We need a hinged clamp with a wing nut for KF40 vacuum joints, for people who run forelines, gauges and lab rigs. They open and close these joints all week, often behind a pump with one free hand. The pipes are usually fixed, so the clamp has to go on from the side, and it must stay in one piece while it is open. Plan on 50,000 a year.

It grips two ISO 2861 KF40 flanges: 55 mm outside, rims 3.0 mm thick at the edge, backs sloping at 15 degrees, tube up to 44.5 mm. Between them sits the usual centering ring with a 3.9 mm metal web and a 42 x 5 mm O-ring, though some rings come with 5.33 mm cord. With metal on metal, real flange pairs measure 9.7 to 10.1 mm over the rims, and all of them must close fully. The joint runs from vacuum up to 1.5 bar absolute. It should be sealed with no more than 1 N m from bare fingers. Some people will give it 2 N m, and the clamp must still be usable after that. It must not shake loose next to a pump.

Ports sit close together. Closed and tight, keep it within 115 mm across the pipe on the hinge-to-nut line and 90 mm in the direction of the bolt. Along the pipe the body gets 21 mm and the nut 35 mm. Keep it under 140 g, because it often hangs on thin gauge tubes. Lines get baked at 150 °C with the clamp on. It only ever sees room air and an isopropanol wipe.

## Design

**From finger torque to a closed seal**

Everything starts at the rims. Two 3.0 mm rims on a 3.9 mm web make a 9.9 mm stack. With the 5 mm O-ring still round, the stack is 11.0 mm. The clamp has to pull the flanges together by 1.1 mm and then hold them metal to metal.

The flange backs slope at 15 degrees, so a V groove with 15 degree flanks closes them by 2 × tan 15° = 0.54 mm per millimetre of radial travel. Each half therefore moves in about 2 mm. I make the groove 9.8 mm wide at diameter 55. Its root radius is 29.5 mm, which leaves 2 mm under the rim, so the flanks carry the load and the floor never does. The bore radius is 24.2 mm and clears a 44.5 mm tube by almost 2 mm.

The hinge pins sit 39 mm from the pipe axis and the bolt 44 mm on the other side, so the groove bears with 83/39 = 2.13 times the bolt's pull. With an M6 thread and a torque factor of 0.2, 1 N m gives 1/(0.2 × 0.006) = 830 N in the bolt, and 2 N m gives 1.67 kN. With friction of 0.2 on the flanks, the axial force on the flanges is 2.13/tan(15° + 11.3°) = 4.3 times the bolt's pull, or 3.6 kN at 1 N m. I estimate that the O-ring needs about 1.1 kN, which is 250 N in the bolt and about 0.3 N m at the nut. The half bar of overpressure adds only 0.05 N/mm² × 2,120 mm² = 106 N.

I also look at M5 and M8. At 2 N m an M5 pulls 2 kN and loads the halves a fifth harder. An M8 pulls only 1.25 kN and needs a wider slot, which thins the fork's prongs. M6 stays.

**Getting round a 55 mm rim on a fixed pipe**

The obvious hinge is one pin shared by both halves. It would have to lie on the mid-plane with interleaved knuckles, and it would fix the upper half's path. If the lower groove sits a little to one side, the upper one cannot follow. I give each half its own pin and tie the two with a link, 14 mm between centres. Turning the link by 5 degrees shifts the upper half 1.2 mm sideways, so both grooves find the rims. Each pivot turns about 188 degrees, so the clamp opens flat and passes the flange from the side. The ears no longer interleave, so one casting serves for both halves.

The link holds the hinge end at a fixed distance, even on an 11 mm stack. So the flanks are true cones over only 110 degrees of each arc, and then run out on a 50 mm arc that widens the ends. I turn the true part 15 degrees towards the fork, so that the rims back the ring next to the bolt. The lips are cut back at both ends to pass the flanges.

At the other end a swing bolt turns on a pin in the lower fork and drops into an open slot in the upper one. A plain through-bolt would have to come right out at every opening, and that fails the one-piece rule.

On an unsqueezed ring I estimate that the upper fork's corner stands about 40 mm from the bolt's eye, and 45 mm with 5.33 mm cord. A 53.5 mm bolt with a plain end would reach the thick cord with only about six threads in the nut, and a hurried user could wind the nut right off. So the bolt is 61 mm long and a spring pin crosses its end. The pin's near side lies 57.8 mm from the eye. Less 9.6 mm of nut and 2.1 mm of washers pressed flat, the washer reaches 46.1 mm with the nut fully on. Left free, the spring washer stands up to about 2 mm higher and the reach falls to about 44 mm, so over thick cord the hand may have to press the forks about 1 mm closer. The price is a bolt that stands about 11 mm above the wings when the groove is round on its rims.

**Halves that are light and stiff enough**

In steel, halves of this shape would weigh about 240 g. In aluminium A380 they weigh about 84 g. Milling a curved V groove into 100,000 halves a year makes no sense when a die can give it finished, so they are cold-chamber die castings. The groove's steel leaves through the open side of the arc. The sides have 1 degree of draft and the slots 2 degrees, and outer edges are rounded by 1 mm.

The ring is 18 mm wide and 35 mm in outside radius, which leaves a 5.5 mm back behind the groove. At 2 N m, with the flange's reaction spread evenly over the seat, the worst section carries about 32 N m. With a second moment of about 1,120 mm⁴ that is 120 MPa in the back and about 180 MPa at the lips' edge, against a yield of 160. At 1 N m both are halved. So the lips yield a little under the strongest hands.

The forks stand 2 mm apart when the groove is round. A stack 0.1 mm thinner lets each half in by 0.19 mm, which takes 2 × 0.19 × 2.13 = 0.8 mm from that gap.

The bolt's slot ends 36.5 mm from the pipe axis, just outside the ring. It is about 6.7 mm wide at its narrowest, just under the washer. The link's slot is 3.3 mm wide at the pin and passes under a web into a notch in the groove's floor. The web ties the ear's two cheeks together.

**Small pieces that carry the pull**

The link sees 1.67 × 44/39 = 1.88 kN. Stamped from 3 mm S355 and 11.2 mm wide, it has 18 mm² beside the hole, so 104 MPa. It is nickel-plated, which is enough in room air.

The three pins are identical drive rivets of 304, cold-headed and 4.95 mm across. Upsetting the far end would swell the shank and pinch the cheeks, so a knurl in the near cheek holds them instead. The bolt's pin bends hardest, at about 210 MPa. That is where annealed 304 yields, so the wire must be cold-drawn.

The eye bolt is cold-headed 304 with a rolled thread, at 1.67 kN/20.1 mm² = 83 MPa. The wing nut is brass, cast in a gravity die. Zinc would cast more easily but creeps at 150 °C and would let the bolt go slack. Nickel-plated brass also runs dry on stainless without seizing. I buy an ISO 7089 flat washer, a DIN 137 spring washer and a stainless ISO 8752 spring pin, 2 × 8 mm. The pin stands out 1 mm on each side of the thread, so it stops the nut's boss but passes between the wings. A nut wound against it with 2 N m pushes with 1.67 kN. On two sections of 2 mm² that is about 420 MPa in shear. ISO 8752 asks 2.82 kN of such a pin in martensitic stainless but sets no value for austenitic, so it must be martensitic. The thread's lead angle is 3.4 degrees, so it locks itself, and the spring washer keeps it loaded.

**Putting it together**

The link goes into the lower half's ear and the first rivet is pressed in. The upper half is set over the link and gets the second rivet. The bolt's eye goes into the lower fork with the third. All three are driven from the same side. Then come flat washer, spring washer and nut, and last the spring pin is pressed across the bolt's end.

**Check against the brief**

- Goes on from the side: met, with two pivots of about 188 degrees each. Working it with one free hand is to be tested, since nothing but the hand holds the halves while the nut is slack.
- Stays in one piece: met. Pressed rivets hold the halves, link and bolt together, and the spring pin stops the nut. The washer reaches 46.1 mm under it with the spring washer pressed flat and about 44 with it free, and thick cord asks for about 45, so there the hand may have to help by about 1 mm. If one hand can't manage that, the bolt and its pin must reach 1 mm further, which makes 89 of the 90 mm.
- Sealed within 1 N m: about 0.3 N m by estimate, to be tested.
- Usable after 2 N m: to be tested. The lips yield locally, and I expect the forks' gap to shrink for good by 0.03 mm on a 9.9 stack and 0.15 mm at worst. If repeated tightening adds to that, the back behind the groove must grow thicker than 5.5 mm.
- Stacks of 9.7 to 10.1 mm: not yet assured at the thin end, and to be tested. At 9.7 the rigid sum leaves 1.2 mm between the forks; flex and hinge play take it to about 0.5, and to 0.2 with the loosest link and 5.33 mm cord. At 2 N m the forks may meet on such a thin pair, and further torque then no longer reaches the flanges. This is the tightest margin in the design. A groove cast only 0.03 mm too wide uses up the last 0.2 mm, so the forks must be cut back beyond the present 2 mm gap before release, by as much as the die's tolerance on the groove demands.
- 1.5 bar absolute: met on force, 106 N and the O-ring's 1.1 kN make 1.2 kN, against 3.6 kN at 1 N m.
- Shaking loose: self-locking thread and spring washer, to be tested on a pump.
- 115 mm across: met, 104 mm with the nut's wings turned outwards.
- 90 mm along the bolt: met, 88 mm to the bolt's tip.
- Along the pipe: met, 18.6 mm of 21 over the rivets and 31 mm of 35 over the nut.
- 140 g: met, about 128 g, two thirds of it in the halves.
- 150 °C bake: every piece is metal and the nut is brass; how well it keeps its tension is to be tested. The A380 halves carry about 90 MPa at 1 N m and can creep at this heat, so their loss has to be worked out too.
- Room air and isopropanol: met, neither attacks aluminium, stainless or nickel plate.

design.py (build123d, millimetres) builds the pieces and their assembly, and ends with product, the parts list, where each made piece names the folder of its shop programs. Its other words: bodies: what moves as one, the first standing still; joins: how the copies of a body hold; joints: a tree, each at 0 in the pose drawn; after: joints that move first; holds_by: the pair that keeps a setting, or hand, or load; stops: copies that meet at the end of a range; order: each copy with the way it comes from, and how far; show: about six seconds of the product at work; stands: false if it is held, hung or bolted down; part_of: the larger machine; yearly: how many are made in a year; spec: the ratings, loads, sizes and flows of such a product.

FILE: design.py
"""KF40 vacuum clamp: two die-cast halves on a link, drawn shut by a swing bolt and a wing nut."""
from math import atan, ceil, degrees, radians, sqrt, tan

from build123d import *


# Groove: ISO 2861 KF40 clamp
RIM_D = 55
GROOVE_W = 9.8  # at the flanges' rim
FLANK_ANGLE = 15
ROOT_R = 29.5
BORE_R = 24.2
SEAT_ANGLE = 110  # the flanks are true cones over this much of each arc
LEAD_IN_R, LEAD_IN_ANGLE = 50, 40  # then follow a wider arc, which opens the ends for an unsqueezed O-ring; their crease is blended
SEAT_TURN = 15  # the seat lies toward the fork, so that the rims back the ring next to the bolt
ROOT_CORNER_R, LIP_EDGE_R = 1.2, 0.8

# Half: origin on the pipe's axis, which is y; hinge at -x, fork at +x
RING_R = 35
WIDTH = 18
SIDE_DRAFT, DRAFT = 1, 2  # of the sides; of slots and fork tips
EDGE_R = 1
CORNER_R = 2
GAP = 2  # between the forks when the groove is round: the take-up for thin rims
LIP_END_Z = 6
CUT_BACK_X = 32
HINGE_X, HINGE_Z = -39, 7
EAR_R = 5.5
NECK_R = 9
FORK_X, FORK_Z = 51, 14
BOLT_X, BOLT_Z = 44, 8
BOLT_SLOT_W, BOLT_SLOT_X = 6.6, 36.5
SLOT_CORNER_R, SLOT_EDGE_R = 2, 0.8
LINK_SLOT_W = 3.3  # at the rivet, where the die parts
LINK_SLOT_X = -32.5  # end of the slot in the back of the neck
WEB_Z = 5  # the slot runs on under a web, into a notch in the groove's floor
NOTCH_X, NOTCH_Z, NOTCH_W = -29, 11, 4

# Rivets and link
RIVET_HOLE, EYE_HOLE = 5, 5.2  # drilled in the cheeks and in the bolt
RIVET_D = RIVET_HOLE - 0.05
KNURL_D, KNURL_L, KNURL_LEAD = 5.1, 4.5, 0.3  # straight knurl as it sits in the cheek; its crests are rolled up to 5.25
HEAD_D, HEAD_PROUD = 5.5, 0.4
LINK_T = 3
LINK_W = 11.2
LINK_HOLE = 5.15  # punched

# Eye bolt, ISO metric M6: origin in the eye
THREAD_D, PITCH = 6, 1
BOLT_L = 61
THREAD_L = 47.5
TIP_CHAMFER = 0.6
EYE_D, EYE_T = 11.5, 6.2  # a ball with two flats

# Spring pin, ISO 8752: across the bolt's end, so that the nut cannot come off
SPRING_PIN_D, SPRING_PIN_L, SPRING_PIN_CHAMFER = 2, 8, 0.4  # short enough to pass between the wings
SPRING_PIN_Z = 58.8  # from the eye; leaves room for nut and washers, pressed flat, over 5.33 mm cord

# Washers: ISO 7089 M6, and DIN 137 B M6 pressed flat
WASHER_ID, WASHER_OD = 6.4, 12
WASHER_T, SPRING_T = 1.6, 0.5

# Wing nut: origin in its bearing face
BOSS_D, BOSS_TOP_D, BOSS_H = 11, 10, 9.5
BOSS_CROWN = 0.3
THREAD_MOUTH_D = 6.6  # countersunk in the bearing face
SPAN, NUT_H, WING_T = 31, 25.5, 3.6
WING_OUTSIDE = [(3, 0.5), (11.8, 11.5), (SPAN / 2, NUT_H)]
WING_INSIDE = [(5.3, NUT_H), (4.7, BOSS_H + 1), (2.7, BOSS_H - 1)]
WING_CORNER_R, WING_BLEND_R, NUT_EDGE_R = 1, 0.8, 0.5
POCKET = [(6.3, 13.5), (11.2, 13.5), (13.7, 23), (6.8, 23)]
POCKET_R, POCKET_DEPTH, POCKET_FLOOR_R = 2.5, 0.5, 0.4
NUT_TURN = 12

LEAN = tan(radians(DRAFT))
CHEEK_Y = WIDTH / 2 - HINGE_Z * tan(radians(SIDE_DRAFT))
KNURL_Z = CHEEK_Y - (HEAD_D - KNURL_D) / 2 - KNURL_L
SHANK_D = THREAD_D - 0.65 * PITCH  # the thread is rolled up from this


def on_circle(radius, z, side=1):
    return side * sqrt(radius**2 - z**2), z


def flank(radius):
    """A point of the groove's flank: its radius, and how far it lies from the middle plane."""
    return radius, GROOVE_W / 2 + (RIM_D / 2 - radius) * tan(radians(FLANK_ANGLE))


def corners(sketch, *points):
    return [sketch.vertices().sort_by_distance((*point, 0))[0] for point in points]


def half_outline():
    """A half as seen along the pipe."""
    ear_top, ear_foot = (HINGE_X, HINGE_Z + EAR_R), (HINGE_X, HINGE_Z - EAR_R)
    neck = on_circle(RING_R, ear_top[1], -1)
    fork = [on_circle(BORE_R, LIP_END_Z), (CUT_BACK_X, GAP / 2), (FORK_X, GAP / 2),
            (FORK_X - FORK_Z * LEAN, FORK_Z), on_circle(RING_R, FORK_Z)]
    heel = [(-CUT_BACK_X, ear_foot[1]), on_circle(BORE_R, LIP_END_Z, -1)]
    with BuildSketch() as outline:
        with BuildLine():
            Polyline(fork)
            ThreePointArc(fork[-1], (0, RING_R), neck)
            Line(neck, ear_top)
            ThreePointArc(ear_top, (HINGE_X - EAR_R, HINGE_Z), ear_foot)
            Polyline(ear_foot, *heel)
            ThreePointArc(heel[-1], (0, BORE_R), fork[0])
        make_face()
        fillet(corners(outline, *fork, *heel), CORNER_R)
        fillet(corners(outline, neck), NECK_R)
    return outline.sketch


def groove_room():
    """The room for the flanges' rims: the seat, and a lead-in at each end of it."""
    seat_end = Plane.XY.rotated((0, SEAT_ANGLE / 2 - 90, 0))
    lead_in_axis = Axis(seat_end.x_dir * (RIM_D / 2 - LEAD_IN_R), (0, 1, 0))
    with BuildPart() as groove:
        with BuildSketch(seat_end) as vee:
            Polygon((BORE_R / 2, 0), (RING_R, 0), flank(RING_R), flank(BORE_R / 2), align=None)
            mirror(about=Plane.XZ)
        revolve(axis=lead_in_axis, revolution_arc=LEAD_IN_ANGLE)
        mirror(about=Plane.YZ)
        revolve(vee.sketch, -Axis.Y, SEAT_ANGLE)
        Cylinder(ROOT_R, 2 * WIDTH, rotation=(90, 0, -90), mode=Mode.INTERSECT)
        floor = groove.faces().sort_by(SortBy.AREA)[-1]
        fillet(floor.edges().filter_by(Axis.Y, reverse=True), ROOT_CORNER_R)
    return groove.part.rotate(Axis.Y, SEAT_TURN)


def rivet_mouth(x, z, side):
    return Location((x, side * CHEEK_Y, z), (-90 * side, 0, 0))


def make_casting():
    """The die casting of which both halves are made."""
    outline, groove = half_outline(), groove_room()
    with BuildPart() as half:
        with BuildSketch(Plane.XZ):
            add(outline)
        extrude(amount=WIDTH, both=True)
        with BuildSketch(Plane.YZ):  # the sides lean in toward the crown
            Trapezoid(WIDTH, 2 * RING_R, 90 - SIDE_DRAFT, align=(Align.CENTER, Align.MIN))
        extrude(amount=2 * FORK_X, both=True, mode=Mode.INTERSECT)
        sides = half.faces().sort_by(Axis.Y)
        fillet(sides[0].edges() + sides[-1].edges(), EDGE_R)

        # Slot for the bolt
        with BuildSketch(Plane.XY), Locations((BOLT_SLOT_X, 0)):
            RectangleRounded(FORK_X, BOLT_SLOT_W + 2 * FORK_Z * LEAN, SLOT_CORNER_R, align=(Align.MIN, Align.CENTER))
        extrude(amount=FORK_Z + 1, taper=DRAFT, mode=Mode.SUBTRACT)
        fillet(half.edges(Select.NEW), SLOT_EDGE_R)

        # Groove
        add(groove, mode=Mode.SUBTRACT)
        fillet(half.edges(Select.NEW), LIP_EDGE_R)

        # Slot for the link, narrowest at the rivet; the web behind it ties the ear's cheeks together
        with BuildSketch(Plane.XY.offset(HINGE_Z)) as slot, Locations((LINK_SLOT_X, 0)):
            Rectangle(3 * EAR_R, LINK_SLOT_W, align=(Align.MAX, Align.CENTER))
        for way in (1, -1):
            extrude(slot.sketch, way * 2 * EAR_R, taper=-DRAFT, mode=Mode.SUBTRACT)
        for x, z in ((HINGE_X + EAR_R, WEB_Z), (NOTCH_X, NOTCH_Z)):
            with BuildSketch(Plane.XY.offset(z)), Locations((x, 0)):
                RectangleRounded(2 * EAR_R, NOTCH_W - 2 * z * LEAN, SLOT_EDGE_R, align=(Align.MIN, Align.CENTER))
            extrude(amount=-z, taper=-DRAFT, mode=Mode.SUBTRACT)
    return half.part


def drilled_half(mouths):
    casting = make_casting()
    with BuildPart() as half:
        add(casting)
        with Locations(mouths):
            CounterSinkHole(RIVET_HOLE / 2, HEAD_D / 2, counter_sink_angle=90)
    return half.part


UPPER_HOLES = [rivet_mouth(HINGE_X, HINGE_Z, -1)]
LOWER_HOLES = [rivet_mouth(HINGE_X, HINGE_Z, 1), rivet_mouth(BOLT_X, BOLT_Z, 1)]


def make_upper_half():
    return drilled_half(UPPER_HOLES)


def make_lower_half():
    return drilled_half(LOWER_HOLES)


def make_link():
    with BuildPart() as link:
        with BuildSketch():
            SlotCenterToCenter(2 * HINGE_Z, LINK_W, rotation=90)
            with GridLocations(0, 2 * HINGE_Z, 1, 2):
                Circle(LINK_HOLE / 2, mode=Mode.SUBTRACT)
        extrude(amount=LINK_T / 2, both=True)
    return link.part


def make_rivet():
    """Drive rivet: pressed in up to its head and held by its knurl. It is not upset, so link and eye stay free."""
    end, neck = CHEEK_Y + HEAD_PROUD, KNURL_Z + KNURL_L
    with BuildPart() as rivet:
        with BuildSketch(Plane.XZ) as section:
            with BuildLine():
                shank = Polyline((0, end), (0, -end), (RIVET_D / 2, -end), (RIVET_D / 2, KNURL_Z - KNURL_LEAD),
                                 (KNURL_D / 2, KNURL_Z), (KNURL_D / 2, neck), (HEAD_D / 2, CHEEK_Y))
                rim = RadiusArc(shank @ 1, (HEAD_D / 2 - HEAD_PROUD, end), -HEAD_PROUD)
                Line(rim @ 1, shank @ 0)
            make_face()
            fillet(corners(section, (RIVET_D / 2, -end)), HEAD_PROUD)
        revolve(axis=Axis.Z)
    return rivet.part


def make_eye_bolt():
    with BuildPart() as bolt:
        Sphere(EYE_D / 2)
        Box(2 * EYE_D, EYE_T, 2 * EYE_D, mode=Mode.INTERSECT)
        Cylinder(SHANK_D / 2, BOLT_L - THREAD_L, align=(Align.CENTER, Align.CENTER, Align.MIN))
        with BuildSketch(Plane.XY.offset(BOLT_L)):
            Circle(THREAD_D / 2)
        extrude(amount=-THREAD_L)
        chamfer(bolt.edges().sort_by(Axis.Z)[-1], TIP_CHAMFER)
        with Locations(Plane.XZ):
            Hole(EYE_HOLE / 2)
        with Locations(Location((0, 0, SPRING_PIN_Z), (90, 0, 0))):
            Hole(SPRING_PIN_D / 2)
    return bolt.part


def make_nut_casting():
    with BuildPart() as nut:
        with BuildSketch(Plane.XZ) as wing:
            with BuildLine():
                outside = ThreePointArc(*WING_OUTSIDE)
                Polyline(outside @ 1, *WING_INSIDE, outside @ 0)
            make_face()
            fillet(wing.vertices(), WING_CORNER_R)
        extrude(amount=WING_T / 2, both=True)
        fillet(nut.edges().filter_by(Axis.Y, reverse=True), NUT_EDGE_R)

        # Pockets for finger and thumb
        with BuildSketch(Plane.XZ.offset(WING_T / 2)) as pocket:
            Polygon(*POCKET, align=None)
            fillet(pocket.vertices(), POCKET_R)
        extrude(amount=-POCKET_DEPTH, mode=Mode.SUBTRACT)
        fillet(nut.edges(Select.LAST).group_by(Axis.Y)[-1], POCKET_FLOOR_R)
        split(bisect_by=Plane.XZ)
        mirror(about=Plane.XZ)
        mirror(about=Plane.YZ)

        # Boss
        with BuildSketch(Plane.XZ) as boss:
            Polygon((0, 0), (BOSS_D / 2, 0), (BOSS_TOP_D / 2, BOSS_H), (0, BOSS_H + BOSS_CROWN), align=None)
            fillet(boss.vertices().sort_by(Axis.X)[-2:], NUT_EDGE_R)
        revolve(axis=Axis.Z)
        fillet(nut.edges(Select.NEW), WING_BLEND_R)
    return nut.part


def make_wing_nut():
    casting = make_nut_casting()
    with BuildPart() as nut:
        add(casting)
        with Locations(Rot(X=180)):
            CounterSinkHole(THREAD_D / 2, THREAD_MOUTH_D / 2, counter_sink_angle=90)
    return nut.part


def make_washer(thickness=WASHER_T):
    with BuildPart() as washer:
        with BuildSketch():
            Circle(WASHER_OD / 2)
            Circle(WASHER_ID / 2, mode=Mode.SUBTRACT)
        extrude(amount=thickness)
    return washer.part


def make_spring_washer():
    return make_washer(SPRING_T)


def make_spring_pin():
    with BuildPart() as pin:
        Cylinder(SPRING_PIN_D / 2, SPRING_PIN_L)
        chamfer(pin.edges().filter_by(GeomType.CIRCLE), SPRING_PIN_CHAMFER)
    return pin.part


SHUT = degrees(atan(GAP / (FORK_X - CORNER_R - HINGE_X)))
RING = Location((0, 0, RING_R), (0, 0, -90))  # the pipe runs along x, the forks point to -y
LOWER_PIN, UPPER_PIN = RING * Pos(HINGE_X, 0, -HINGE_Z), RING * Pos(HINGE_X, 0, HINGE_Z)
BOLT_PIN = RING * Pos(BOLT_X, 0, -BOLT_Z)
UPPER = UPPER_PIN * Rot(Y=SHUT) * Pos(-HINGE_X, 0, -HINGE_Z)
BOLT = BOLT_PIN * Rot(Y=SHUT)
SEAT = (BOLT.inverse() * UPPER).position.Z + FORK_Z  # from the eye to the top of the upper fork
NUT_SEAT = SEAT + WASHER_T + SPRING_T

if __name__ == "__main__":
    rivet = make_rivet()
    assembly = Compound(children=[
        RING * Rot(X=180) * make_lower_half(),  # Lower half-1
        UPPER * make_upper_half(),  # Upper half-1
        RING * Location((HINGE_X, 0, 0), (90, 0, 0)) * make_link(),  # Link-1
        *[pin * Rot(X=90) * rivet for pin in (LOWER_PIN, UPPER_PIN, BOLT_PIN)],  # Rivet
        BOLT * make_eye_bolt(),  # Eye bolt-1
        BOLT * Location((0, 0, SEAT)) * make_washer(),  # Washer-1
        BOLT * Location((0, 0, SEAT + WASHER_T)) * make_spring_washer(),  # Spring washer-1
        BOLT * Location((0, 0, NUT_SEAT), (0, 0, NUT_TURN)) * make_wing_nut(),  # Wing nut-1
        BOLT * Location((0, 0, SPRING_PIN_Z), (90, 0, 0)) * make_spring_pin(),  # Spring pin-1
    ])

BOLT_AXIS = list(BOLT.z_axis.direction)
NUT_SLACK = 3 * 360  # from tight, until the washers clear the fork; on flanges, tight lies three turns higher
NUT_TOP = BOSS_H + BOSS_CROWN * (1 - THREAD_D / BOSS_TOP_D)  # at the rim of its bore
NUT_END = ceil((SPRING_PIN_Z - SPRING_PIN_D / 2 - NUT_TOP - NUT_SEAT) / PITCH * 360) - 1  # the nut meets the spring pin
BOLT_CLEAR = {"nut": NUT_SLACK, "swing": 90}
SWING_IN, SWING_OUT = -12, 212  # the bolt meets the floor of the upper slot; the nut meets the lower half
LINK_BACK, OPEN_BACK = 188, 189  # the link meets the end of an ear's slot
product = {
    "name": "KF40 hinged clamp with wing nut",
    "yearly": 50000,
    "pieces": {
        "Lower half": {"folder": "lower_half", "material": "aluminium A380", "finish": "polished aluminium"},
        "Upper half": {"folder": "upper_half", "material": "aluminium A380", "finish": "polished aluminium"},
        "Link": {"folder": "link", "material": "structural steel S355", "finish": "nickel"},
        "Rivet": {"folder": "rivet", "material": "stainless steel 304", "finish": "stainless"},
        "Eye bolt": {"folder": "eye_bolt", "material": "stainless steel 304", "finish": "stainless",
                     "threads": [{"male": True, "d": THREAD_D, "pitch": PITCH, "from": [0, 0, BOLT_L - THREAD_L], "to": [0, 0, BOLT_L]}]},
        "Wing nut": {"folder": "wing_nut", "material": "brass CC754S", "finish": "nickel",  # runs dry on stainless, and bears the bake
                     "threads": [{"male": False, "d": THREAD_D, "pitch": PITCH, "from": [0, 0, 0], "to": [0, 0, BOSS_H]}]},
        "Washer": {"bought": "ISO7089 M6", "finish": "stainless"},
        "Spring washer": {"bought": "DIN137 M6", "finish": "stainless"},
        "Spring pin": {"bought": "ISO8752 2x8", "finish": "stainless"},
    },
    "bodies": {
        "lower": ["Lower half-1", "Rivet-1", "Rivet-3"],
        "link": ["Link-1"],
        "upper": ["Upper half-1", "Rivet-2"],
        "bolt": ["Eye bolt-1", "Spring pin-1"],
        "nut": ["Wing nut-1", "Spring washer-1", "Washer-1"],  # the washers lie loose on the bolt
    },
    "joins": [["Rivet-1", "Lower half-1", "press"], ["Rivet-2", "Upper half-1", "press"], ["Rivet-3", "Lower half-1", "press"],
              ["Spring pin-1", "Eye bolt-1", "press"]],
    "joints": [
        # The tightened nut locks all three hinges; they are held by hand only while it is slack
        {"name": "swing", "type": "hinge", "on": "lower", "moves": "bolt", "at": list(BOLT_PIN.position), "axis": [1, 0, 0],
         "range": [SWING_IN, SWING_OUT], "after": {"nut": NUT_SLACK}, "holds_by": "hand"},
        {"name": "nut", "type": "screw", "on": "bolt", "moves": "nut", "at": list(BOLT_PIN.position), "axis": BOLT_AXIS,
         "pitch": PITCH, "range": [0, NUT_END], "holds_by": ["Washer-1", "Upper half-1"]},
        # With the upper half lifted, either pin also turns back past 0, so that the grooves find the rims
        {"name": "link", "type": "hinge", "on": "lower", "moves": "link", "at": list(LOWER_PIN.position), "axis": [-1, 0, 0],
         "range": [0, LINK_BACK], "after": BOLT_CLEAR, "holds_by": "hand"},
        {"name": "open", "type": "hinge", "on": "link", "moves": "upper", "at": list(UPPER_PIN.position), "axis": [-1, 0, 0],
         "range": [0, OPEN_BACK], "after": BOLT_CLEAR, "holds_by": "hand"},
    ],
    "stops": [
        {"joint": "swing", "at": SWING_IN, "between": ["Eye bolt-1", "Upper half-1"]},
        {"joint": "swing", "at": SWING_OUT, "between": ["Wing nut-1", "Lower half-1"]},
        {"joint": "nut", "at": 0, "between": ["Washer-1", "Upper half-1"]},
        {"joint": "nut", "at": NUT_END, "between": ["Wing nut-1", "Spring pin-1"]},
        {"joint": "link", "at": LINK_BACK, "between": ["Link-1", "Lower half-1"]},
        {"joint": "open", "at": 0, "between": ["Upper half-1", "Lower half-1"]},
        {"joint": "open", "at": OPEN_BACK, "between": ["Upper half-1", "Link-1"]},
    ],
    "order": [
        {"put": ["Lower half-1"]},
        {"put": ["Link-1"], "from": [0, 0, 1], "travel": 20},
        {"put": ["Rivet-1"], "from": [-1, 0, 0], "travel": 25},
        {"put": ["Upper half-1"], "from": [0, 0, 1], "travel": 20},
        {"put": ["Rivet-2"], "from": [-1, 0, 0], "travel": 25},
        {"put": ["Eye bolt-1"], "from": [0, -1, 0], "travel": 20},
        {"put": ["Rivet-3"], "from": [-1, 0, 0], "travel": 25},
        {"put": ["Washer-1"], "from": BOLT_AXIS, "travel": 50},
        {"put": ["Spring washer-1"], "from": BOLT_AXIS, "travel": 50},
        {"put": ["Wing nut-1"], "from": BOLT_AXIS, "travel": 50},
        {"put": ["Spring pin-1"], "from": [-1, 0, 0], "travel": 25},
    ],
    "show": [
        {"move": {"nut": NUT_SLACK}, "seconds": 1.2},
        {"move": {"swing": 110}, "seconds": 0.7},
        {"move": {"link": 20, "open": 60}, "seconds": 1.1},
        {"move": {"link": 0, "open": 0}, "seconds": 1.1},
        {"move": {"swing": 0}, "seconds": 0.7},
        {"move": {"nut": 0}, "seconds": 1.2},
    ],
    "stands": False,  # it hangs on the flanges that it joins
    "part_of": "KF40 vacuum line",
    "spec": {
        "mates": [[half, "KF40 clamp", list(place.position), [1, 0, 0]] for half, place in (("Lower half-1", RING), ("Upper half-1", UPPER))],
        "vacuum": [], "wetted": [],  # the clamp stands in room air, outside the O-ring
        "mbar": 1e-8, "bar": 1.5, "range_c": [-20, 150], "bake_c": 150,  # of the joint with an FKM seal; bar is absolute
        "size": [18.5, None, None], "grams": 128,
        "loads": [{"joint": "nut", "newton_metres": 2}],
        "work": [{"drive": "nut", "by": "finger", "out": "nut", "newtons": 800}],  # the bolt's pull
    },
}
